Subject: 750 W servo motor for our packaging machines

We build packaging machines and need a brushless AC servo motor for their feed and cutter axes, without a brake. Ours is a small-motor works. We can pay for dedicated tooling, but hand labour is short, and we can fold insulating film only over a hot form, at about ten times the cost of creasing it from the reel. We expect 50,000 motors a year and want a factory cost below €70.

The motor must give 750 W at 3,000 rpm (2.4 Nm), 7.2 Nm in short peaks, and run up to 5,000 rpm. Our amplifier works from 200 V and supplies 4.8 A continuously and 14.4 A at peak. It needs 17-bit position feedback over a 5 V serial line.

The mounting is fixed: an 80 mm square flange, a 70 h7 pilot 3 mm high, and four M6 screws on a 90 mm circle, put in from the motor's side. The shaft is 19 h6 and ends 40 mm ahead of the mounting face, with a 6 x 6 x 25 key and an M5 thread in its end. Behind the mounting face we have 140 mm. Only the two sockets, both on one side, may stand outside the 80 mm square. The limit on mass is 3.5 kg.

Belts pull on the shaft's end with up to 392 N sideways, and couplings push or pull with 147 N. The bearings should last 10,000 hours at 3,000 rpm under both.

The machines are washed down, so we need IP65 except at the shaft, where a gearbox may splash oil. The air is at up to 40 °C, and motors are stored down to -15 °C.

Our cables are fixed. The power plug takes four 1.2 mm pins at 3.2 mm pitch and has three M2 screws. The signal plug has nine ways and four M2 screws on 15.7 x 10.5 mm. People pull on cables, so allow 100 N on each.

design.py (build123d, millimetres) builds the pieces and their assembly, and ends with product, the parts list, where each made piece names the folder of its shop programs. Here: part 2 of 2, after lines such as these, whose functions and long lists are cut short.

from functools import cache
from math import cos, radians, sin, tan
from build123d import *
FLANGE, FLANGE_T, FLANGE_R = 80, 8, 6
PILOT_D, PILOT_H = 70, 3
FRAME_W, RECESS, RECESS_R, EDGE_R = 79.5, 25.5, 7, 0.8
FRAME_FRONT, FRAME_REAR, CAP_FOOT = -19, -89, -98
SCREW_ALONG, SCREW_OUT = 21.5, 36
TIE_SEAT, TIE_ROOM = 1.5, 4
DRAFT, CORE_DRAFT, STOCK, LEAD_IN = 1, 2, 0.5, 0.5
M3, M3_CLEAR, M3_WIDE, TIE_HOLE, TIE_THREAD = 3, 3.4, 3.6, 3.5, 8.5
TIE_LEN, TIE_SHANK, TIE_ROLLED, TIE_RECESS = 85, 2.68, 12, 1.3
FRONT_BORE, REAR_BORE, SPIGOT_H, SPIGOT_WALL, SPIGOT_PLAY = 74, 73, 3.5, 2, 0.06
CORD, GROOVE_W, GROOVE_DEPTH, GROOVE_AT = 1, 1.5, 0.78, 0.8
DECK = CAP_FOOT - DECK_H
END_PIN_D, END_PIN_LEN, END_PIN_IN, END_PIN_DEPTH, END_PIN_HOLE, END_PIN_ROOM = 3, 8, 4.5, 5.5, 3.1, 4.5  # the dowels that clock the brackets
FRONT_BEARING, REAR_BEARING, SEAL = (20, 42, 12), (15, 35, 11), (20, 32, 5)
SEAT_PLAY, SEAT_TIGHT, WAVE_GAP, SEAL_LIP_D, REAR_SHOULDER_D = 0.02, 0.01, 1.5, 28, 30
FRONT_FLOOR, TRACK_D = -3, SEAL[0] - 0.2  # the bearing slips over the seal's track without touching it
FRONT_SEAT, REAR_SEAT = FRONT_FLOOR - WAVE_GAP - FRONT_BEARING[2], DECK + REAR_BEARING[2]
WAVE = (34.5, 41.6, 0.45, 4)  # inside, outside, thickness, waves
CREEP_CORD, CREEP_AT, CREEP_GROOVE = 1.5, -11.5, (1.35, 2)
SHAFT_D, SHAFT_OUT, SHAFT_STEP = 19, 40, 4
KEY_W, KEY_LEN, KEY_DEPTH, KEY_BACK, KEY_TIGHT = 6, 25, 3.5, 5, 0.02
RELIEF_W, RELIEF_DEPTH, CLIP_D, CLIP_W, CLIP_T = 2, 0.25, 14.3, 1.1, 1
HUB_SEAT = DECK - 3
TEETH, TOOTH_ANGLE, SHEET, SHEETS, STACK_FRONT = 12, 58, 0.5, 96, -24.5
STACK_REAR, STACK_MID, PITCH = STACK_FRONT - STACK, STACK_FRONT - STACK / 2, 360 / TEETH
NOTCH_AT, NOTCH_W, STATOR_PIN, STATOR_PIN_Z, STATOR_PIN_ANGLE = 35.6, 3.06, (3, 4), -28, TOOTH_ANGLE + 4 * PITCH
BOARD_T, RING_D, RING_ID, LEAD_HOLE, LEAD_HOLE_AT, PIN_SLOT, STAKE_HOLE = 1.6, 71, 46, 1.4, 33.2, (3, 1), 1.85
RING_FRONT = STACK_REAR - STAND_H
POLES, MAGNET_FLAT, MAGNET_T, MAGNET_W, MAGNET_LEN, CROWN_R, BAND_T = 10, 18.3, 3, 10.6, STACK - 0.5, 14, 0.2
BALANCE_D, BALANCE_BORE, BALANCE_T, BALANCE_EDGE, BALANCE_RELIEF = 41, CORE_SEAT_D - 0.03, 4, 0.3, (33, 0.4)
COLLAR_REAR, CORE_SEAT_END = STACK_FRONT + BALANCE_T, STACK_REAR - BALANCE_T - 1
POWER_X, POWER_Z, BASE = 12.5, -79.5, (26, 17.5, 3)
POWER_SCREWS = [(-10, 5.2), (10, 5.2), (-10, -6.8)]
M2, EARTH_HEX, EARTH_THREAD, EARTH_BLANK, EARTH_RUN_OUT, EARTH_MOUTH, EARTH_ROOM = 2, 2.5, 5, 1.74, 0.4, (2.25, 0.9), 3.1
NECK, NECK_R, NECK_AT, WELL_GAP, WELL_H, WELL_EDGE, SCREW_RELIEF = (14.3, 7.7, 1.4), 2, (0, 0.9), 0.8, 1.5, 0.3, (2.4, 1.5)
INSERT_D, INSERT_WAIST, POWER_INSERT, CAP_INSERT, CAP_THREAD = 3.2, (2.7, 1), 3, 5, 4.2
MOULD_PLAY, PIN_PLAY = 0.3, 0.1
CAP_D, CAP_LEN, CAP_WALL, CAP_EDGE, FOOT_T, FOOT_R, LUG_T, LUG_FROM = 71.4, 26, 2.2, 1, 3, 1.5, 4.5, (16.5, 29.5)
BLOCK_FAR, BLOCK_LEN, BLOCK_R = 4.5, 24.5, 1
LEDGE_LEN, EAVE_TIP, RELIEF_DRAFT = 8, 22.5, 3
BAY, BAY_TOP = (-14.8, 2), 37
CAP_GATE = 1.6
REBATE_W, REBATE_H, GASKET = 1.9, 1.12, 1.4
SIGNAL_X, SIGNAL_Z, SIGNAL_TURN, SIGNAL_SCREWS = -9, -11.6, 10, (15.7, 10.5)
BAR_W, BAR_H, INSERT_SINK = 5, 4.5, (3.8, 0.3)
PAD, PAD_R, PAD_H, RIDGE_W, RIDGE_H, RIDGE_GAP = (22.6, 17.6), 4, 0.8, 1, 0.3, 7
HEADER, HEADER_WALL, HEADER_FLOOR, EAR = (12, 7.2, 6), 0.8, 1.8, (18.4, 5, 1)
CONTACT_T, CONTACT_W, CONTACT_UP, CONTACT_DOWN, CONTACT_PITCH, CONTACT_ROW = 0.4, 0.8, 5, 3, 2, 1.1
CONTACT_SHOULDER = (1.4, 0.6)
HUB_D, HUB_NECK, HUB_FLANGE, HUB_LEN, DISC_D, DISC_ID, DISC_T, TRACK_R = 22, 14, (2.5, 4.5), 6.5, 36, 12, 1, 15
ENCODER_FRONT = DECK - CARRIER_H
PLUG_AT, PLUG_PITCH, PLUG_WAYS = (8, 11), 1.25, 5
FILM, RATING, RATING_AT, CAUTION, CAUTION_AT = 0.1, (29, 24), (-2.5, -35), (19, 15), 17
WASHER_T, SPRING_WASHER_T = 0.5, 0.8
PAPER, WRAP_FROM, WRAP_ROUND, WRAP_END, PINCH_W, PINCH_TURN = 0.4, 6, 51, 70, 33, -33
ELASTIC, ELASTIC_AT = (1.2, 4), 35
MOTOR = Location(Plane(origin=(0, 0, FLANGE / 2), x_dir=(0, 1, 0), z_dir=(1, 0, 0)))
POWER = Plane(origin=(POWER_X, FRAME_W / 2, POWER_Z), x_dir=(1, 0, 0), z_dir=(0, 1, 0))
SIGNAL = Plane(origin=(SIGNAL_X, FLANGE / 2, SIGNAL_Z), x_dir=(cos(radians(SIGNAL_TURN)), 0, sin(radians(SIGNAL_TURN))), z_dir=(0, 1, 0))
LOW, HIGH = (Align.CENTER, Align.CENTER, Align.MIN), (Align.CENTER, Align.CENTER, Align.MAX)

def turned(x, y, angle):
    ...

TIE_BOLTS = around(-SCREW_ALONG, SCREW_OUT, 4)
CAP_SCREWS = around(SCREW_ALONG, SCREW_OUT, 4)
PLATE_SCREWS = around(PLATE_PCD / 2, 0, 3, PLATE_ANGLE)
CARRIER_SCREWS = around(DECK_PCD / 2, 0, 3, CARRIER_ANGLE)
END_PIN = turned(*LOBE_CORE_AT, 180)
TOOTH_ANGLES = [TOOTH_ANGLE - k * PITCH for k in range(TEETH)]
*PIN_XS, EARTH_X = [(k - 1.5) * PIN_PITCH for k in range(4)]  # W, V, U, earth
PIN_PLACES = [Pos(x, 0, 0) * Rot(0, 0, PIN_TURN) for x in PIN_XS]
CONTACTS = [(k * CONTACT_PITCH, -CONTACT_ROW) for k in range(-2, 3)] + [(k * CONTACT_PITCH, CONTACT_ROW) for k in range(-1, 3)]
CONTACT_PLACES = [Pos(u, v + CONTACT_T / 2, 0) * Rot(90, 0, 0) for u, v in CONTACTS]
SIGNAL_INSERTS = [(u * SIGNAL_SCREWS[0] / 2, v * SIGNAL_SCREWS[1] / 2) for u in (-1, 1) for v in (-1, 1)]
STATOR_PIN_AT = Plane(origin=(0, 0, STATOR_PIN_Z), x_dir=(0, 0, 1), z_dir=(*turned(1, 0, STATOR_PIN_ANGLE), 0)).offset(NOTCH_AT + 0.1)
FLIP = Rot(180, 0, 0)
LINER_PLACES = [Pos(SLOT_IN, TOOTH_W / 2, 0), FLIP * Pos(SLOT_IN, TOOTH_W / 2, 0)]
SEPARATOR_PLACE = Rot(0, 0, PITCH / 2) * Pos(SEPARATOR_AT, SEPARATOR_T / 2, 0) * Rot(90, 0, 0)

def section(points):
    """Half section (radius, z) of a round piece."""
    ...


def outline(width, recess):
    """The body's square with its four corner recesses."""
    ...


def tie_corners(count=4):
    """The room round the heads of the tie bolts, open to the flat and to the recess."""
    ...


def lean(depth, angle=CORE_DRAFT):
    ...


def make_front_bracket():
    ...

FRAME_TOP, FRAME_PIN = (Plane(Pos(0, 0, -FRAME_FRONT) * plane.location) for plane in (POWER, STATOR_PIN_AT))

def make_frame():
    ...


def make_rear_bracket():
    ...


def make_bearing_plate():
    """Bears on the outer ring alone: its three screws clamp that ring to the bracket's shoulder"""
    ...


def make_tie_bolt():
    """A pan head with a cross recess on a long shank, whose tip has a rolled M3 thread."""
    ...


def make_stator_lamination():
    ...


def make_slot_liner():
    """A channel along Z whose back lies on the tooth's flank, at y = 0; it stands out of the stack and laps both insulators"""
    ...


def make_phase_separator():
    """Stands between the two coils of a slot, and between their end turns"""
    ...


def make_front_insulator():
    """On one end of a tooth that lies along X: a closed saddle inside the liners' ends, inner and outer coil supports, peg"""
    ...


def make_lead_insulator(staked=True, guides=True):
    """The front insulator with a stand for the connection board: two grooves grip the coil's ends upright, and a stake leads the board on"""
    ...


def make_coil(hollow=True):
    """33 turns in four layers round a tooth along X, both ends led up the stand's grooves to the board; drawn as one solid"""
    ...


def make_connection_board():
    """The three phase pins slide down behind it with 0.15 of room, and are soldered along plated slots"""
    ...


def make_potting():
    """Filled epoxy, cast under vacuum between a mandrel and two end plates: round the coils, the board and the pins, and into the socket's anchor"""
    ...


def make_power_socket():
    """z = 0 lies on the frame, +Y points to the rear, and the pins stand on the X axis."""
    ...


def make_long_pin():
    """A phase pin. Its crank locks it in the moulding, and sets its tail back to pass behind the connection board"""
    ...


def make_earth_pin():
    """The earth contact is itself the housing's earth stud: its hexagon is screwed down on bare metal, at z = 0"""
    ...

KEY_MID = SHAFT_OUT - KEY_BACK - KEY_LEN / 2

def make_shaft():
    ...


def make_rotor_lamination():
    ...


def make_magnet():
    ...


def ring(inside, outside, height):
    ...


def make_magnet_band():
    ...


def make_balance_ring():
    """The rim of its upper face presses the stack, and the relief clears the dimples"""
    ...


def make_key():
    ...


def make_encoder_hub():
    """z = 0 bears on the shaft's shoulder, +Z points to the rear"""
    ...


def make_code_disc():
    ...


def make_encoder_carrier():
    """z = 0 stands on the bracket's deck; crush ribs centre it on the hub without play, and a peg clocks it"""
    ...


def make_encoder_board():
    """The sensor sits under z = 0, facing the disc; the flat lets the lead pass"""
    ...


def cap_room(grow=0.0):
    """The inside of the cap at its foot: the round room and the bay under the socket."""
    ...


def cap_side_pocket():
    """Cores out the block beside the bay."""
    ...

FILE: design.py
@cache
def make_encoder_cap():
    """z = 0 is its foot, on the rear bracket."""
    r, (hw, hd, hh) = CAP_D / 2, HEADER
    with BuildPart() as cap:
        Cone(r - lean(CAP_LEN, DRAFT), r, CAP_LEN, align=HIGH)
        fillet(cap.edges().sort_by(Axis.Z)[0], CAP_EDGE)
        # foot with four lugs
        with BuildSketch():
            add(outline(FLANGE, RECESS + 0.2))
            add(tie_corners(), mode=Mode.SUBTRACT)
        extrude(amount=-FOOT_T, taper=DRAFT)
        fillet([e for e in cap.edges().filter_by(GeomType.CIRCLE).filter_by_position(Axis.Z, -FOOT_T - 0.01, 0.01 - FOOT_T) if e.is_closed], FOOT_R)
        with BuildSketch():
            with PolarLocations(0, 4):
                with Locations(LUG_FROM):
                    Rectangle(RECESS + 0.2 - LUG_FROM[0], FLANGE / 4, align=(Align.MIN, Align.MIN))
            add(outline(FLANGE, RECESS + 0.2), mode=Mode.INTERSECT)
        extrude(amount=-LUG_T, taper=DRAFT)
        with Locations(*CAP_SCREWS):
            Cylinder(M3_WIDE / 2, LUG_T, align=HIGH, mode=Mode.SUBTRACT)
        # block for the encoder socket
        add(cap_block())
        add(cap_relief(), mode=Mode.SUBTRACT)
        # stepped seat of the plug's seal, its outer ridge broken at the rear, and the two bars that carry the inserts
        with BuildSketch(SIGNAL.offset(RIDGE_H)):
            RectangleRounded(PAD[0] + 2 * RIDGE_W, PAD[1] + 2 * RIDGE_W, PAD_R + RIDGE_W)
            with Locations((0, PAD[1] / 2 + RIDGE_W / 2)):
                Rectangle(RIDGE_GAP, 2 * RIDGE_W, mode=Mode.SUBTRACT)
        extrude(amount=-RIDGE_H - 0.6)
        with BuildSketch(SIGNAL.offset(PAD_H)):
            RectangleRounded(*PAD, PAD_R)
        extrude(amount=-PAD_H - 0.6)
        with BuildSketch(SIGNAL):
            with GridLocations(SIGNAL_SCREWS[0], 0, 2, 1):
                RectangleRounded(BAR_W, SIGNAL_SCREWS[1] + BAR_W, 2)
        extrude(amount=BAR_H, taper=DRAFT)
        with BuildSketch(SIGNAL.offset(BAR_H)):
            RectangleRounded(hw + MOULD_PLAY, hd + MOULD_PLAY, 0.8)
        extrude(amount=-hh, taper=0.5, mode=Mode.SUBTRACT)
        with BuildSketch(SIGNAL.offset(BAR_H)):
            Rectangle(EAR[0] + MOULD_PLAY, EAR[1] + MOULD_PLAY)
        extrude(amount=-EAR[2], mode=Mode.SUBTRACT)
        with BuildSketch(SIGNAL.offset(BAR_H)):
            with Locations(*SIGNAL_INSERTS):
                Circle(INSERT_SINK[0] / 2)
        extrude(amount=-INSERT_SINK[1], mode=Mode.SUBTRACT)
        add(cap_inlays(), mode=Mode.SUBTRACT)
        with BuildSketch(SIGNAL):
            RectangleRounded(hw - 2, hd - 2.4, 0.5)
        extrude(amount=BAY_TOP - 1 - FLANGE / 2, mode=Mode.SUBTRACT)
        # inside, with the gasket's rebate
        for room in cap_cores():
            add(room, mode=Mode.SUBTRACT)
        # dimple round the gate
        revolve(section([(CAP_GATE / 2, -CAP_LEN), (CAP_GATE / 2 + 0.7, -CAP_LEN), (CAP_GATE / 2 + 0.5, 0.3 - CAP_LEN), (CAP_GATE / 2, 0.3 - CAP_LEN)]), Axis.Z, mode=Mode.SUBTRACT)
    return cap.part


def cap_inlays():
    """The four inserts that the cap is moulded round."""
    return [SIGNAL.location * Pos(u, v, BAR_H - INSERT_SINK[1]) * make_insert(CAP_INSERT, 0) for u, v in SIGNAL_INSERTS]


def cap_block():
    with BuildPart() as block:
        with BuildSketch():
            with Locations((-RECESS - 0.2, FLANGE / 2)):
                Rectangle(RECESS + 0.2 + BLOCK_FAR, FLANGE / 2 - 15, align=(Align.MIN, Align.MAX))
        extrude(amount=-BLOCK_LEN, taper=DRAFT)
        fillet(block.edges().group_by(Axis.Z)[0].filter_by(Axis.Y), BLOCK_R)
    return block.part


def cap_relief():
    """Room for the head of the tie bolt beside the block: a notch in the foot, which runs on over a ledge and under the bevelled eave of the seal's seat."""
    ledge, eave, side = SCREW_OUT - TIE_ROOM, FLANGE / 2 - CAP_WALL, RECESS + 0.2
    with BuildPart() as relief:
        extrude(tie_corners(1), amount=-FOOT_T, taper=RELIEF_DRAFT)
        with BuildSketch():
            with Locations((-SCREW_ALONG, ledge)):
                Rectangle(2 * TIE_ROOM, eave - ledge, align=(Align.MAX, Align.MIN))
        extrude(amount=-LEDGE_LEN, taper=RELIEF_DRAFT)
        with BuildSketch(Plane.XZ.offset(-SCREW_OUT)):
            Polygon((-side - 2, -FOOT_T), (-side - 2, -LEDGE_LEN), (-side, -LEDGE_LEN), (-EAVE_TIP, -FOOT_T), align=None)
        extrude(amount=-2 * TIE_ROOM)
    return relief.part


def cap_cores():
    with BuildPart() as inside:
        Cone(CAP_D / 2 - CAP_WALL - lean(CAP_LEN - CAP_WALL, DRAFT), CAP_D / 2 - CAP_WALL, CAP_LEN - CAP_WALL, align=HIGH)
        fillet(inside.edges().sort_by(Axis.Z)[0], 1)
        with BuildSketch():
            with Locations((sum(BAY) / 2, BAY_TOP)):
                RectangleRounded(BAY[1] - BAY[0], BAY_TOP, 1.5, align=(Align.CENTER, Align.MAX))
        extrude(amount=CAP_WALL - BLOCK_LEN, taper=DRAFT)
        extrude(cap_room(REBATE_W), amount=-REBATE_H)
    with BuildPart() as side:
        extrude(cap_side_pocket(), amount=CAP_WALL - BLOCK_LEN, taper=DRAFT)
    return inside.part, side.part


def make_cap_gasket():
    with BuildPart() as gasket:
        with BuildSketch():
            add(cap_room((REBATE_W + GASKET) / 2))
            add(cap_room((REBATE_W - GASKET) / 2), mode=Mode.SUBTRACT)
        extrude(amount=-GASKET)
        fillet(gasket.edges().filter_by(Plane.XY), GASKET / 3)
    return gasket.part


def make_encoder_socket():
    """Nine ways, for a TE 1674320-type plug, moulded round its contacts; z = 0 is its floor's underside."""
    w, d, h = HEADER
    with BuildPart() as socket:
        with BuildSketch(Plane.XY.offset(h)):
            RectangleRounded(w, d, 0.8)
        extrude(amount=-h, taper=0.5)
        with BuildSketch(Plane.XY.offset(h)):
            Rectangle(*EAR[:2])
        extrude(amount=-EAR[2])
        # the mouth, keyed by one filled corner
        with BuildSketch(Plane.XY.offset(h)):
            Rectangle(w - 2 * HEADER_WALL, d - 2 * HEADER_WALL)
            with Locations((-w / 2, d / 2)):
                Rectangle(3.1, 3.1, align=(Align.MIN, Align.MAX), mode=Mode.SUBTRACT)
        extrude(amount=HEADER_FLOOR - h, taper=0.5, mode=Mode.SUBTRACT)
        with Locations((1.6 - w / 2, d / 2 - 1.6, h)):
            Box(1.4, 1.4, 2.5, align=HIGH, mode=Mode.SUBTRACT)
        with Locations(*CONTACT_PLACES):
            add(make_encoder_contact(), mode=Mode.SUBTRACT)
    return socket.part


def contact_side():
    """One edge of a contact, from its solder tail to its tip; the shoulder lies in the middle of the socket's floor, and holds both ways."""
    w, (sw, sh) = CONTACT_W / 2, CONTACT_SHOULDER
    low, high = (HEADER_FLOOR - sh) / 2, (HEADER_FLOOR + sh) / 2
    return [(w, -CONTACT_DOWN), (w, low), (sw / 2, low), (sw / 2, high), (w, high), (w, CONTACT_UP - 0.5), (w / 2, CONTACT_UP)]


def make_encoder_contact():
    side = contact_side()
    with BuildPart() as contact:
        with BuildSketch():
            Polygon(*side, *[(-x, y) for x, y in side[::-1]], align=None)
        extrude(amount=CONTACT_T)
    return contact.part


def film(size, thickness):
    with BuildPart() as piece:
        with BuildSketch():
            RectangleRounded(*size, 1)
        extrude(amount=thickness)
    return piece.part


def make_rating_label():
    return film(RATING, FILM)


def make_caution_label():
    return film(CAUTION, FILM)


# ---------------------------------------------------------------- bought parts

def make_bearing(size, outer):
    bore, outside, width = size
    if not outer:
        return ring(bore, bore + 0.32 * (outside - bore), width)
    with BuildPart() as race:
        add(ring(bore + 0.34 * (outside - bore), outside, width))
        chamfer(race.edges().filter_by(GeomType.CIRCLE).group_by(SortBy.RADIUS)[-1], 0.3)
    return race.part


def make_oil_seal():
    """The lip faces +Z, toward the gearbox's oil."""
    lip, case, width = SEAL[0] / 2, SEAL[1] / 2, SEAL[2]
    with BuildPart() as seal:
        revolve(section([(lip + 0.8, 0), (case - 0.4, 0), (case, 0.4), (case, width), (case - 1.2, width), (case - 1.2, 1.2), (lip + 2, 1.2), (lip + 2, width - 0.6),
                         (lip + 0.8, width - 0.6), (TRACK_D / 2 - 0.15, width - 1.6), (lip + 0.8, 1.5)]), Axis.Z)
    return seal.part


def make_wave_washer():
    """Drawn 0.1 into each face that it presses."""
    inside, outside, t, waves = WAVE
    rise = WAVE_GAP + 0.2 - t
    rims = [Edge.make_spline([Vector(*turned(r, 0, a), rise / 2 * (1 + cos(radians(waves * a))) - 0.1) for a in range(0, 360, 15)], periodic=True) for r in (inside / 2, outside / 2)]
    with BuildPart() as washer:
        add(Solid.extrude(Face.make_surface_from_curves(*rims), (0, 0, t)))
    return washer.part


def make_circlip():
    with BuildPart() as clip:
        with BuildSketch():
            with Locations((0, -0.4)):
                Circle(CLIP_D / 2 + 1.8)
            with GridLocations(4.6, 0, 2, 1):
                with Locations((0, CLIP_D / 2 + 1.4)):
                    Circle(1.8)
                    Circle(0.85, mode=Mode.SUBTRACT)
            Circle(CLIP_D / 2, mode=Mode.SUBTRACT)
            Rectangle(1.4, CLIP_D, align=(Align.CENTER, Align.MIN), mode=Mode.SUBTRACT)
        extrude(amount=CLIP_T)
    return clip.part


def make_o_ring(bore, cord=CORD):
    with BuildPart() as o_ring:
        Torus((bore + cord) / 2, cord / 2)
    return o_ring.part


def make_pan_screw(length):
    with BuildPart() as screw:
        with BuildSketch(Plane.XZ):
            with BuildLine():
                Polyline((1.6, 2.4), (0, 2.4), (0, -length), (1.15, -length), (M3 / 2, 0.35 - length), (M3 / 2, 0), (2.8, 0), (2.8, 1.1))
                RadiusArc((2.8, 1.1), (1.6, 2.4), -1.8)
            make_face()
        revolve(axis=Axis.Z)
        for plane in (Plane.XZ, Plane.YZ):
            with BuildSketch(plane):
                Polygon((-1.5, 2.4), (-0.4, 0.8), (0.4, 0.8), (1.5, 2.4), align=None)
            extrude(amount=0.35, both=True, mode=Mode.SUBTRACT)
    return screw.part


def make_hub_screw():
    with BuildPart() as screw:
        revolve(section([(0, -10), (1.15, -10), (M3 / 2, -9.65), (M3 / 2, 0), (2.75, 0), (2.75, 2.7), (2.5, 3), (0, 3)]), Axis.Z)
        with BuildSketch(Plane.XY.offset(3)):
            RegularPolygon(1.25, 6, major_radius=False)
        extrude(amount=-1.6, mode=Mode.SUBTRACT)
    return screw.part


def make_spring_washer():
    with BuildPart() as washer:
        add(ring(3.1, 6.2, SPRING_WASHER_T))
        Box(4, 0.3, SPRING_WASHER_T, align=(Align.MIN, Align.CENTER, Align.MIN), mode=Mode.SUBTRACT)
    return washer.part


def make_socket_o_ring():
    """Stretched round the socket's neck."""
    w, d = NECK[0] + WELL_GAP, NECK[1] + WELL_GAP
    with BuildPart() as o_ring:
        with BuildLine() as path:
            FilletPolyline((-w / 2, -d / 2), (w / 2, -d / 2), (w / 2, d / 2), (-w / 2, d / 2), close=True, radius=NECK_R + WELL_GAP / 2)
        with BuildSketch(Plane(origin=path.wire() @ 0, z_dir=path.wire() % 0)):
            Circle(CORD / 2)
        sweep(path=path.wire())
    return o_ring.part


def make_dowel(d, length):
    with BuildPart() as dowel:
        Cylinder(d / 2, length, align=LOW)
        chamfer(dowel.edges().filter_by(GeomType.CIRCLE), 0.3)
    return dowel.part


def make_insert(length, thread):
    """A mould-in insert under z = 0, tapped so deep; its waist holds it in the plastic. The knurl is left off"""
    r, (waist_d, waist_h) = INSERT_D / 2, INSERT_WAIST
    top, bottom = (waist_h - length) / 2, (-waist_h - length) / 2
    with BuildPart() as insert:
        revolve(section([(0, 0), (r, 0), (r, top), (waist_d / 2, top), (waist_d / 2, bottom), (r, bottom), (r, -length), (0, -length)]), Axis.Z)
        if thread:
            Cylinder(M2 / 2, thread, align=HIGH, mode=Mode.SUBTRACT)
    return insert.part


def make_board_header():
    """JST GH, side entry: the mouth opens toward -Y."""
    with BuildPart() as header:
        Box(9.5, 4.1, 4.2, align=LOW)
        with Locations((0, -0.55, 0.6)):
            Box(7.6, 3, 3, align=LOW, mode=Mode.SUBTRACT)
    return header.part


def make_lead_plug():
    with BuildPart() as plug:
        with Locations((0, -1.8, 0.62)):
            Box(7.56, 5.5, 2.96, align=LOW)
        with Locations((0, -3.4, 3.58)):
            Box(3.5, 2.3, 1, align=LOW)
    return plug.part


WRAP_ANGLES = range(0, 360, 15)


def wrap_section(grow, z=0):
    """Round the shaft, with a hump over its key."""
    hump = {45: 0.4, 60: 2, 75: 3.2, 90: 3.1, 105: 3.2, 120: 2, 135: 0.4}
    return Face(Wire([Edge.make_spline([Vector(*turned(SHAFT_D / 2 + 0.1 + hump.get(a, 0) + grow, 0, a), z) for a in WRAP_ANGLES], periodic=True, parameters=list(range(25)))]))


def wrap_pinch(width, gap, z):
    points = [turned(width / 2 * cos(radians(a - PINCH_TURN)), gap / 2 * sin(radians(a - PINCH_TURN)), PINCH_TURN) for a in WRAP_ANGLES]
    return Face(Wire([Edge.make_spline([Vector(x, y, z) for x, y in points], periodic=True, parameters=list(range(25)))]))


def make_shaft_wrap():
    """Anti-rust paper, pinched flat beyond the shaft's end."""
    with BuildPart() as wrap:
        loft([wrap_section(PAPER, WRAP_FROM), wrap_section(PAPER, WRAP_ROUND), wrap_pinch(PINCH_W, 3 * PAPER, WRAP_END)], ruled=True)
        loft([wrap_section(0, WRAP_FROM - 1), wrap_section(0, WRAP_ROUND), wrap_pinch(PINCH_W - 4, 3 * PAPER, WRAP_END - 2)], ruled=True, mode=Mode.SUBTRACT)
    return wrap.part


def make_elastic_band():
    """Wound twice, the turns side by side."""
    strand = 0.45 * ELASTIC[1]
    with BuildPart() as band:
        extrude(wrap_section(PAPER + ELASTIC[0] / 2), amount=ELASTIC[1], dir=(0, 0, 1))
        for z in (0, ELASTIC[1] - strand):
            extrude(wrap_section(PAPER + ELASTIC[0], z), amount=strand, dir=(0, 0, 1))
        extrude(wrap_section(PAPER), amount=ELASTIC[1], dir=(0, 0, 1), mode=Mode.SUBTRACT)
    return band.part


if __name__ == "__main__":
    def at(z, x=0, y=0, turn=0):
        return MOTOR * Pos(x, y, z) * Rot(0, 0, turn)

    BACK = Rot(0, 180, 0)
    on_power, on_signal = MOTOR * POWER.location, at(CAP_FOOT) * SIGNAL.location
    on_socket, on_board = on_signal * Pos(0, 0, BAR_H - HEADER[2]), at(ENCODER_FRONT) * BACK
    on_plug = on_board * Pos(*PLUG_AT, BOARD_T)
    tie_seat, lug = CAP_FOOT + TIE_SEAT, CAP_FOOT - LUG_T
    groove = GROOVE_AT + GROOVE_W / 2
    magnets_rear = STACK_MID - MAGNET_LEN / 2

    stator_sheet, rotor_sheet, liner, coil = make_stator_lamination(), make_rotor_lamination(), make_slot_liner(), make_coil()
    front_insulator, lead_insulator, magnet, balance_ring = make_front_insulator(), make_lead_insulator(), make_magnet(), make_balance_ring()
    separator, long_pin, contact, end_pin = make_phase_separator(), make_long_pin(), make_encoder_contact(), make_dowel(END_PIN_D, END_PIN_LEN)
    tie_bolt, cap_screw, plate_screw, board_screw = make_tie_bolt(), make_pan_screw(12), make_pan_screw(14), make_pan_screw(20)
    washer, spring_washer = ring(3.2, 7, WASHER_T), make_spring_washer()
    power_insert, cap_insert = make_insert(POWER_INSERT, POWER_INSERT), make_insert(CAP_INSERT, CAP_THREAD)

    assembly = Compound(children=[
        at(FRAME_FRONT) * make_frame(),  # Frame-1
        at(0) * make_front_bracket(),  # Front bracket-1
        at(FRAME_REAR) * make_rear_bracket(),  # Rear bracket-1
        at(FRAME_FRONT - groove) * make_o_ring(FRONT_BORE - 2 * CORD),  # Front O-ring-1
        at(FRAME_REAR + groove) * make_o_ring(REAR_BORE - 2 * CORD),  # Rear O-ring-1
        *[at(z, *END_PIN) * end_pin for z in (FRAME_FRONT - END_PIN_IN, FRAME_REAR + END_PIN_IN - END_PIN_LEN)],  # Bracket dowel
        MOTOR * STATOR_PIN_AT.location * make_dowel(*STATOR_PIN),  # Stator dowel-1
        *[at(tie_seat - SPRING_WASHER_T, x, y) * FLIP * tie_bolt for x, y in TIE_BOLTS],  # Tie bolt
        *[at(tie_seat, x, y) * FLIP * spring_washer for x, y in TIE_BOLTS],  # Spring washer
        *[at(STACK_REAR + k * SHEET, turn=a) * stator_sheet for a in TOOTH_ANGLES for k in range(SHEETS)],  # Stator lamination
        *[at(STACK_MID, turn=a) * place * liner for a in TOOTH_ANGLES for place in LINER_PLACES],  # Slot liner
        *[at(STACK_MID, turn=a) * SEPARATOR_PLACE * separator for a in TOOTH_ANGLES],  # Phase separator
        *[at(STACK_FRONT, turn=a) * front_insulator for a in TOOTH_ANGLES],  # Front insulator
        *[at(STACK_REAR, turn=a) * FLIP * lead_insulator for a in TOOTH_ANGLES],  # Lead insulator
        *[at(STACK_MID, turn=a) * coil for a in TOOTH_ANGLES],  # Coil
        at(RING_FRONT - BOARD_T) * make_connection_board(),  # Connection board-1
        at(0) * make_potting(),  # Potting-1
        on_power * make_power_socket(),  # Power socket-1
        on_power * Pos(*NECK_AT, -WELL_H / 2) * make_socket_o_ring(),  # Socket O-ring-1
        on_power * Pos(EARTH_X, 0, -WELL_H) * make_earth_pin(),  # Earth pin-1
        *[on_power * place * long_pin for place in PIN_PLACES],  # Long pin
        *[on_power * Pos(x, y, BASE[2]) * power_insert for x, y in POWER_SCREWS],  # Power insert
        at(0) * make_shaft(),  # Shaft-1
        at(KEY_MID, 0, SHAFT_D / 2 - KEY_DEPTH) * Plane.ZX.location * make_key(),  # Key-1
        *[at(STACK_REAR + k * SHEET) * rotor_sheet for k in range(SHEETS)],  # Rotor lamination
        *[at(magnets_rear, turn=90 + k * 360 / POLES) * Pos(MAGNET_FLAT, 0, 0) * magnet for k in range(POLES)],  # Magnet
        at(magnets_rear) * make_magnet_band(),  # Magnet band-1
        *[place * balance_ring for place in (at(COLLAR_REAR) * FLIP, at(STACK_REAR - BALANCE_T))],  # Balance ring
        at(FRONT_SEAT) * make_bearing(FRONT_BEARING, outer=False),  # Front bearing inner-1
        at(FRONT_SEAT) * make_bearing(FRONT_BEARING, outer=True),  # Front bearing outer-1
        at(CREEP_AT) * make_o_ring(FRONT_BEARING[1] + 2 * (CREEP_GROOVE[0] - CREEP_CORD), CREEP_CORD),  # Bearing O-ring-1
        at(FRONT_FLOOR - WAVE_GAP) * make_wave_washer(),  # Wave washer-1
        at(PILOT_H - SEAL[2]) * make_oil_seal(),  # Oil seal-1
        at(DECK) * make_bearing(REAR_BEARING, outer=False),  # Rear bearing inner-1
        at(DECK) * make_bearing(REAR_BEARING, outer=True),  # Rear bearing outer-1
        at(DECK - CLIP_T) * make_circlip(),  # Circlip-1
        at(REAR_SEAT) * make_bearing_plate(),  # Bearing plate-1
        *[at(DECK, x, y) * FLIP * plate_screw for x, y in PLATE_SCREWS],  # Plate screw
        at(HUB_SEAT) * FLIP * make_encoder_hub(),  # Encoder hub-1
        at(HUB_SEAT - HUB_FLANGE[1]) * FLIP * make_code_disc(),  # Code disc-1
        at(HUB_SEAT - HUB_LEN) * FLIP * make_hub_screw(),  # Hub screw-1
        at(DECK) * make_encoder_carrier(),  # Encoder carrier-1
        on_board * make_encoder_board(),  # Encoder board-1
        *[on_board * Pos(x, y, BOARD_T) * washer for x, y in CARRIER_SCREWS],  # Washer
        *[on_board * Pos(x, y, BOARD_T + WASHER_T) * spring_washer for x, y in CARRIER_SCREWS],  # Spring washer
        *[on_board * Pos(x, y, BOARD_T + WASHER_T + SPRING_WASHER_T) * board_screw for x, y in CARRIER_SCREWS],  # Board screw
        on_plug * make_board_header(),  # Board header-1
        on_plug * make_lead_plug(),  # Lead plug-1
        at(CAP_FOOT) * make_encoder_cap(),  # Encoder cap-1
        at(CAP_FOOT + (GASKET - REBATE_H) / 2) * make_cap_gasket(),  # Cap gasket-1
        on_socket * make_encoder_socket(),  # Encoder socket-1
        *[on_socket * place * contact for place in CONTACT_PLACES],  # Encoder contact
        *[on_signal * Pos(u, v, BAR_H - INSERT_SINK[1]) * cap_insert for u, v in SIGNAL_INSERTS],  # Cap insert
        *[at(lug, x, y) * FLIP * washer for x, y in CAP_SCREWS],  # Washer
        *[at(lug - WASHER_T, x, y) * FLIP * spring_washer for x, y in CAP_SCREWS],  # Spring washer
        *[at(lug - WASHER_T - SPRING_WASHER_T, x, y) * FLIP * cap_screw for x, y in CAP_SCREWS],  # Cap screw
        at(RATING_AT[1], -FRAME_W / 2, RATING_AT[0]) * Rot(0, -90, 0) * make_rating_label(),  # Rating label-1
        at(CAP_FOOT - CAP_LEN, 0, CAUTION_AT) * FLIP * make_caution_label(),  # Caution label-1
        at(0) * make_shaft_wrap(),  # Shaft wrap-1
        at(ELASTIC_AT) * make_elastic_band(),  # Elastic band-1
    ])

    def copies(name, count, first=1, step=1):
        return [f"{name}-{k}" for k in range(first, count + 1, step)]

    def through(place, point, way):
        """A point of a cable on the fixed body, and its direction there."""
        return ["stator", list((place * Pos(*point)).position), list((place * Pos(*way)).position - place.position)]

    def put(names, way, travel):
        return {"put": [names] if isinstance(names, str) else names, "from": list(way), "travel": travel}

    def stack(sheets):
        return [{"put": sheets[:1]}, *[put(sheet, FRONT, 5) for sheet in sheets[1:]]]

    def made(folder, material, finish, **more):
        return {"folder": folder, "material": material, "finish": finish, **more}

    def bought(name, material, finish, grams, **more):
        return {"bought": name, "material": material, "finish": finish, "grams": grams, **more}

    def bearing(number, grams):
        return bought(f"BEARING {number} 2RZ C3, sealed ball bearing with polyurea grease to 150 C", "steel", "steel", grams)

    def m2(male, start, end):
        return [{"male": male, "d": M2, "pitch": 0.4, "from": list(start), "to": list(end)}]

    def encoder_wire(k):
        """From a contact's tail over the board's flat, in a service loop, to its way of the plug."""
        x, height = (PLUG_WAYS // 2 - k) * PLUG_PITCH, 2.1
        return [through(on_socket, (*CONTACTS[k], -CONTACT_DOWN), (0, 0, -1)), through(on_plug, (x, 18, 2.4), (0, -0.4, 1)), through(on_plug, (x, 10, 8), (0, -1, 0)),
                through(on_plug, (x, -14, 8), (0, -1, 0)), through(on_plug, (x, -17, 5), (0, 0, -1)), through(on_plug, (x, -14, height), (0, 1, 0)), through(on_plug, (x, -4.55, height), (0, 1, 0))]

    FRONT, REAR, UP, DOWN = (1, 0, 0), (-1, 0, 0), (0, 0, 1), (0, 0, -1)
    PBT, GREY, BLACK = "PBT-GF30 V0", "#55585a paint", "#2b2f31 plastic"
    segments, rotor_sheets = [copies("Stator lamination", (k + 1) * SHEETS, k * SHEETS + 1) for k in range(TEETH)], copies("Rotor lamination", SHEETS)
    coils, magnets, liners, contacts = copies("Coil", TEETH), copies("Magnet", POLES), copies("Slot liner", 2 * TEETH), copies("Encoder contact", len(CONTACTS))
    front_insulators, lead_insulators = copies("Front insulator", TEETH), copies("Lead insulator", TEETH)
    pins, separators, end_pins = copies("Long pin", 3), copies("Phase separator", TEETH), copies("Bracket dowel", 2)
    power_inserts, cap_inserts = copies("Power insert", 3), copies("Cap insert", 4)

    product = {
        "name": "AC servo motor, 750 W",
        "yearly": 50000,
        "pieces": {
            "Frame": made("frame", "aluminium 6061-T6", GREY, threads=m2(False, *(FRAME_TOP.from_local_coords((EARTH_X, 0, -WELL_H - z)) for z in (EARTH_MOUTH[1], EARTH_THREAD + 1)))),
            "Front bracket": made("front_bracket", "aluminium A380", "aluminium", threads=[
                {"male": False, "d": M3, "pitch": 0.5, "from": [x, y, FRAME_FRONT], "to": [x, y, FRAME_FRONT + TIE_THREAD]} for x, y in TIE_BOLTS]),
            "Rear bracket": made("rear_bracket", "aluminium A380", "#474d53 paint"),
            "Tie bolt": made("tie_bolt", "bolt steel 23MnB4", "zinc steel", threads=[{"male": True, "d": M3, "pitch": 0.5, "from": [0, 0, -TIE_LEN], "to": [0, 0, TIE_ROLLED - TIE_LEN]}]),
            "Bearing plate": made("bearing_plate", "steel DC01", "zinc steel"),
            "Stator lamination": made("stator_lamination", "electrical steel M400-50A", "steel"),
            "Slot liner": made("slot_liner", "PET", "#eeeade plastic"),
            "Phase separator": made("phase_separator", "PET", "#eeeade plastic"),
            "Front insulator": made("front_insulator", PBT, "#e6dfc8 plastic"),
            "Lead insulator": made("lead_insulator", PBT, "#e6dfc8 plastic", set=True),
            "Connection board": made("connection_board", "FR4", "green plastic"),
            "Power socket": made("power_socket", PBT, BLACK),
            "Earth pin": made("earth_pin", "brass C260", "gold", threads=m2(True, (0, 0, -EARTH_THREAD), (0, 0, -EARTH_RUN_OUT))),
            "Long pin": made("long_pin", "brass C260", "gold"),
            "Shaft": made("shaft", "steel C45", "steel"),
            "Rotor lamination": made("rotor_lamination", "electrical steel M400-50A", "steel"),
            "Balance ring": made("balance_ring", "brass C360", "brass"),
            "Encoder hub": made("encoder_hub", "aluminium 6061-T6", "aluminium"),
            "Encoder carrier": made("encoder_carrier", PBT, BLACK),
            "Encoder board": made("encoder_board", "FR4", "green plastic"),
            "Encoder cap": made("encoder_cap", PBT, "#383d41 plastic"),
            "Cap gasket": made("cap_gasket", "rubber NBR", "black rubber"),
            "Encoder socket": made("encoder_socket", PBT, BLACK),
            "Encoder contact": made("encoder_contact", "phosphor bronze", "gold"),
            "Rating label": made("rating_label", "PET", "white plastic"),
            "Caution label": made("caution_label", "PET", "white plastic"),
            "Coil": bought("enamelled copper wire 0.85 mm, grade 2, class F, 33 turns wound on the tooth, 4.8 A", "copper", "copper", 22.4),
            "Potting": bought("alumina-filled epoxy potting resin, class F, 2.1 g/cm3", "epoxy", "clear", 73.9),
            "Magnet": bought("NdFeB segment magnet N45SH 47.5 x 10.6 x 3, nickel plated", "neodymium", "chrome", 10.1),
            "Magnet band": bought("glass-fibre banding tape 0.2 mm", "glass fibre", "clear", 2),
            "Key": bought("DIN 6885 A parallel key 6 x 6 x 25", "steel C45", "steel", 6.7),
            # Sealed and greased for life; the C3 clearance stays open on the pressed seats with the shaft warm.
            # Balls, cage and seals are weighed with the outer ring
            "Front bearing inner": bearing(6004, 20),
            "Front bearing outer": bearing(6004, 49),
            "Rear bearing inner": bearing(6202, 12),
            "Rear bearing outer": bearing(6202, 33),
            "Wave washer": bought("wave spring for a 42 mm bearing, 34.5 x 41.6 x 0.45, four waves, free height 3, 160 N at 1.5", "spring steel", "blackened steel", 1.5, flexible=True),
            "Circlip": bought("DIN 471 circlip 15 x 1", "spring steel", "blackened steel", 0.7, flexible=True),
            "Oil seal": bought("radial shaft seal 20 x 32 x 5, NBR", "rubber NBR", "black rubber", 5),
            "Front O-ring": {"bought": "ORING 72x1"},
            "Rear O-ring": {"bought": "ORING 71x1"},
            "Bearing O-ring": {"bought": "ORING 42x1.5"},
            "Socket O-ring": bought("O-ring 12.5 x 1, NBR", "rubber NBR", "black rubber", 0.04),
            "Bracket dowel": {"bought": "ISO2338 3x8"},
            "Stator dowel": bought("DIN 7 dowel pin 3 m6 x 4", "steel", "steel", 0.2),
            "Code disc": bought("reflective glass code disc 36 x 12 x 1, 17 bit", "glass", "chrome", 2.3),
            "Board header": bought("JST GH header SM05B-GHS-TB, 1 A", "PA6", "#e8e2d0 plastic", 0.2),
            "Lead plug": bought("JST GH plug GHR-05V-S, 1 A", "PA6", "white plastic", 0.1),

            "Cap screw": {"bought": "ISO7045 M3x12"},
            "Plate screw": {"bought": "ISO7045 M3x14"},
            "Board screw": {"bought": "ISO7045 M3x20"},
            "Hub screw": {"bought": "ISO4762 M3x10"},
            "Washer": {"bought": "ISO7089 M3"},
            "Spring washer": bought("DIN 127 spring washer M3", "spring steel", "zinc steel", 0.1),
            "Power insert": bought("knurled mould-in insert M2 x 3, open, black nickel plated", "brass", "blackened steel", 0.1, threads=m2(False, (0, 0, 0), (0, 0, -POWER_INSERT))),
            "Cap insert": bought("knurled mould-in insert M2 x 5, closed", "brass", "brass", 0.2, threads=m2(False, (0, 0, 0), (0, 0, -CAP_THREAD))),
            "Shaft wrap": bought("anti-rust paper sleeve for shipping", "paper", "#ecd080 plastic", 1.5),
            "Elastic band": bought("elastic band 1.8 x 1.2, wound twice", "rubber NR", "#e8b820 plastic", 0.4),
        },
        "bodies": {
            "stator": ["Frame-1"],
            "rotor": ["Shaft-1", "Key-1", *rotor_sheets, *magnets, "Magnet band-1", *copies("Balance ring", 2), "Front bearing inner-1", "Rear bearing inner-1", "Circlip-1",
                      "Encoder hub-1", "Code disc-1", "Hub screw-1"],
            "wrapping": ["Shaft wrap-1", "Elastic band-1"],
        },
        "joins": [
            # the sheets leave the die as stacks, interlocked by their dimples
            *[[a, b, "press"] for sheets in (*segments, rotor_sheets) for a, b in zip(sheets, sheets[1:])],
            # The locked ring of twelve stacks is shrunk into the frame: 0.09 tight in an H6 bore, which still grips at 100 C and stresses the thinnest wall to 180 MPa at -15 C.
            # The stator's dowel clocks it, and can carry the peak torque alone; the potting bonds it to the frame as well.
            *[[dowel, "Frame-1", "press"] for dowel in (*end_pins, "Stator dowel-1")],
            *[[sheets[0], "Potting-1", "glue"] for sheets in segments],
            *[[separator, "Potting-1", "glue"] for separator in separators],
            *[[coil, end, "tie"] for ends in (front_insulators, lead_insulators) for coil, end in zip(coils, ends)],
            *[[coil, "Potting-1", "glue"] for coil in coils],
            *[[coils[k // 2], liner, "tie"] for k, liner in enumerate(liners)],
            *[[end, "Connection board-1", "stake"] for end in lead_insulators],
            *[[lead, "Connection board-1", "solder"] for lead in coils + pins],
            *[[inlay, "Power socket-1", "overmould"] for inlay in pins + power_inserts],
            # the socket is cast in: the resin in its T-slot is one with the potting under the frame's wall, and bears some 500 N hot
            ["Power socket-1", "Potting-1", "glue"], ["Potting-1", "Frame-1", "glue"],
            # the rotor core is keyed by its tabs and pressed on with retaining compound; the rings go on hot, 0.06 tight in an H7 bore
            *[[seated, "Shaft-1", "press"] for seated in (*rotor_sheets, *copies("Balance ring", 2))],
            *[[magnet, rotor_sheets[SHEETS // 2], "magnet"] for magnet in magnets],
            *[["Magnet band-1", magnet, "tie"] for magnet in magnets],
            ["Front bearing inner-1", "Shaft-1", "press"], ["Rear bearing inner-1", "Shaft-1", "press"], ["Circlip-1", "Shaft-1", "snap"],
            ["Key-1", "Shaft-1", "press"],
            # the seal's case is oversize; drawn at its nominal size
            ["Oil seal-1", "Front bracket-1", "press"],
            # the greased O-ring, squeezed a tenth, keeps the outer ring from turning, and drags 30 N against the wave spring's 160
            ["Bearing O-ring-1", "Front bearing outer-1", "press"],
            # the plug latches in its header
            ["Lead plug-1", "Board header-1", "press"],
            # locking compound on the hub, its screw and the plate's screws
            ["Encoder hub-1", "Shaft-1", "glue"], ["Hub screw-1", "Shaft-1", "glue"],
            *[[screw, "Bearing plate-1", "glue"] for screw in copies("Plate screw", 3)],
            ["Code disc-1", "Encoder hub-1", "glue"], ["Board header-1", "Encoder board-1", "solder"], ["Encoder socket-1", "Encoder cap-1", "glue"],
            *[[contact, "Encoder socket-1", "overmould"] for contact in contacts],
            *[[insert, "Encoder cap-1", "overmould"] for insert in cap_inserts],
            ["Rating label-1", "Frame-1", "glue"], ["Caution label-1", "Encoder cap-1", "glue"], ["Elastic band-1", "Shaft wrap-1", "tie"],
        ],
        "joints": [
            {"name": "shaft", "type": "hinge", "on": "stator", "moves": "rotor", "at": [0, 0, FLANGE / 2], "axis": FRONT},
            {"name": "unwrap", "type": "slide", "on": "rotor", "moves": "wrapping", "at": [ELASTIC_AT, 0, FLANGE / 2], "axis": FRONT, "range": [0, 60], "loose": True},
        ],
        # With the magnets at 100 C, and less 0.15 Nm of drag: 2.5 Nm at 4.8 A, 7.3 Nm at 14.4 A; 5000 rpm takes 185 V when cold. A phase has 0.52 ohm.
        "drives": [{"joint": "shaft", "by": ["Coil-1", "Magnet-1"], "rated": 2.4, "peak": 7.2, "speed": 30000, "brake": False}],
        "tools": [{"on": "Shaft-1", "at": [SHAFT_OUT, 0, FLANGE / 2], "payload_kg": 40}],
        # The amplifier stands in a cabinet, with the fuses, the stop button, the contactor and the dynamic brake.
        # Motor rail: amplifier, 3 x 110 V at 250 Hz, 4.8 A rated, 14.4 A peak; power socket, pins U, V, W, connection board, four coils a phase, star point.
        # Every link on the board is 11 wide in 70 um copper (0.79 mm2, against the wire's 0.57), and 7 wide where it passes a pad.
        # Earth: the fourth pin, as thick as the phase pins, is screwed straight into the frame; the tie bolts and the bare joint faces bond both brackets.
        # Encoder rail: amplifier, 5 V, 0.1 A; encoder socket, lead (5 V, 0 V, data +, data -, shield), plug, encoder board; its regulator gives 3.3 V to sensor and logic.
        "cables": [
            *[{"d": 0.8, "finish": f"{colour} plastic", "through": encoder_wire(k)} for k, colour in enumerate(("grey", "white", "blue", "black", "red"))],
        ],
        "order": [
            {"put": ["Frame-1"]},
            put("Stator dowel-1", (0, *turned(1, 0, STATOR_PIN_ANGLE)), 10), put(end_pins[0], FRONT, 10), put(end_pins[1], REAR, 10),
            *[{"group": f"tooth {k + 1}", "steps": [
                *stack(segments[k]), put(liners[2 * k:2 * k + 2], FRONT, 55), put(front_insulators[k], FRONT, 10), put(lead_insulators[k], REAR, 10),
                {"put": [coils[k]], "in_place": "wound"}]} for k in range(TEETH)],
            # the board goes on in the open, led by the stakes; it is staked and soldered, and the winding is tested, before the frame goes on
            {"group": "stator", "steps": [{"put": ["@tooth 1"]}, *[put(f"@tooth {k + 1}", FRONT, 70) for k in range(1, TEETH)],
                                          put(separators, FRONT, 70), put("Connection board-1", REAR, 15)]},
            # the frame is at 200 C; the notch of the fifth tooth round from the socket runs along the dowel
            put("@stator", FRONT, 75),
            # earth pin 0.1 Nm, with locking compound on its thread's tip
            put("Earth pin-1", UP, 15),
            {"group": "power socket", "steps": [{"put": pins + power_inserts}, put("Power socket-1", UP, 25), put("Socket O-ring-1", DOWN, 15)]},
            # the pins' tails slide down behind the board, and are soldered from the open rear end; the socket is held down until the resin has cured
            put("@power socket", UP, 25),
            {"put": ["Potting-1"], "in_place": "poured"},
            {"group": "front bracket", "steps": [{"put": ["Front bracket-1"]}, put("Front O-ring-1", REAR, 10), put("Wave washer-1", REAR, 25), put("Bearing O-ring-1", REAR, 15)]},
            put("@front bracket", FRONT, 15),
            {"group": "rotor core", "steps": stack(rotor_sheets)},
            {"group": "rear bracket", "steps": [{"put": ["Rear bracket-1"]}, put("Rear O-ring-1", FRONT, 10)]},
            # both bearings are pressed on the bare rotor, and the warmed bracket's K6 seat slides over the rear one; the plate's screws take 0.3 Nm, which clamps the rear ring with 1.4 kN
            {"group": "rotor", "steps": [
                {"put": ["Shaft-1"]}, put("Balance ring-1", REAR, 90), put("@rotor core", REAR, 85), put("Balance ring-2", REAR, 40),
                *[put(magnet, (0, *turned(0, 1, k * 360 / POLES)), 10) for k, magnet in enumerate(magnets)], {"put": ["Magnet band-1"], "in_place": "wound"},
                put(["Front bearing inner-1", "Front bearing outer-1"], FRONT, 65),
                put("Bearing plate-1", REAR, 25), put(["Rear bearing inner-1", "Rear bearing outer-1"], REAR, 25), put("Circlip-1", REAR, 10),
                put("@rear bracket", REAR, 25), put(copies("Plate screw", 3), REAR, 20)]},
            # the rotor is guided in between centres, against the magnets' pull
            put("@rotor", REAR, 135),
            # tie bolts 0.6 Nm; the screws through plastic 0.25 Nm
            put(copies("Spring washer", 4), REAR, 10), put(copies("Tie bolt", 4), REAR, 95),
            put("Oil seal-1", FRONT, 45),
            put("Encoder hub-1", REAR, 10), put("Hub screw-1", REAR, 15),
            # the shaft is turned under a camera, the disc is nudged until its tracks run true within 0.005 (0.6 arc minutes), and its adhesive is cured by light
            put("Code disc-1", REAR, 10),
            put("Encoder carrier-1", REAR, 15),
            {"group": "board", "steps": [{"put": ["Encoder board-1"]}, put("Board header-1", REAR, 10)]},
            # the board is shifted in its pegs' play until the sensor's signals peak, then screwed down, and the pegs are set in epoxy;
            # a run against a master encoder stores the offset to the phases and the error that is left
            put("@board", REAR, 10), put(copies("Washer", 3), REAR, 10), put(copies("Spring washer", 7, 5), REAR, 10), put(copies("Board screw", 3), REAR, 25),
            # the plug hangs on the cap's lead, and goes in with the cap held beside the board
            {"put": ["Lead plug-1"], "path": [[0, 0, -5], [-10, 0, 0]]},
            {"group": "encoder socket", "steps": [{"put": contacts}, put("Encoder socket-1", UP, 10)]},
            {"group": "cap", "steps": [{"put": cap_inserts}, put("Encoder cap-1", DOWN, 10), put("@encoder socket", UP, 15), put("Cap gasket-1", FRONT, 10)]},
            put("@cap", REAR, 30),
            put(copies("Washer", 7, 4), REAR, 25), put(copies("Spring washer", 11, 8), REAR, 25), put(copies("Cap screw", 4), REAR, 35),
            put("Key-1", UP, 10), put("Rating label-1", (0, -1, 0), 10), put("Caution label-1", REAR, 10),
            put("Shaft wrap-1", FRONT, 40), {"put": ["Elastic band-1"], "in_place": "wound"},
        ],
        "show": [{"move": {"unwrap": 60}, "seconds": 1}, {"move": {"shaft": 90}, "seconds": 0.6}, {"move": {"shaft": 180}, "seconds": 0.6},
                 {"move": {"shaft": -180}, "seconds": 1.2}, {"move": {"shaft": 1080}, "seconds": 2.6, "steady": True}],
        "tolerances": {"Balance ring": {"general": "ISO 2768-mK", "features": [{"at": [BALANCE_BORE / 2, 0, BALANCE_T / 2], "size": "H7"}]}},
        "stands": False,
        "mounted": ["Front bracket-1"],
        "carries": [{"on": ["Shaft-1"], "newtons": 392}, {"on": ["Shaft-1"], "newtons": 147, "way": REAR}],
        "spec": {
            # 200 V is the amplifier's supply, and the shaft passage is outside IP65
            "size": [None, FLANGE, None], "grams": 3000, "volts": 200, "watts": 750, "ip": 65,
            "mates": [["Front bracket-1", "PCD 90"], ["Shaft-1", "M5"]],
            "loads": [{"on": "Shaft-1", "newtons": 392, "way": DOWN, "at": [SHAFT_OUT, 0, FLANGE / 2]}, {"joint": "shaft", "newton_metres": 7.2}],
        },
    }
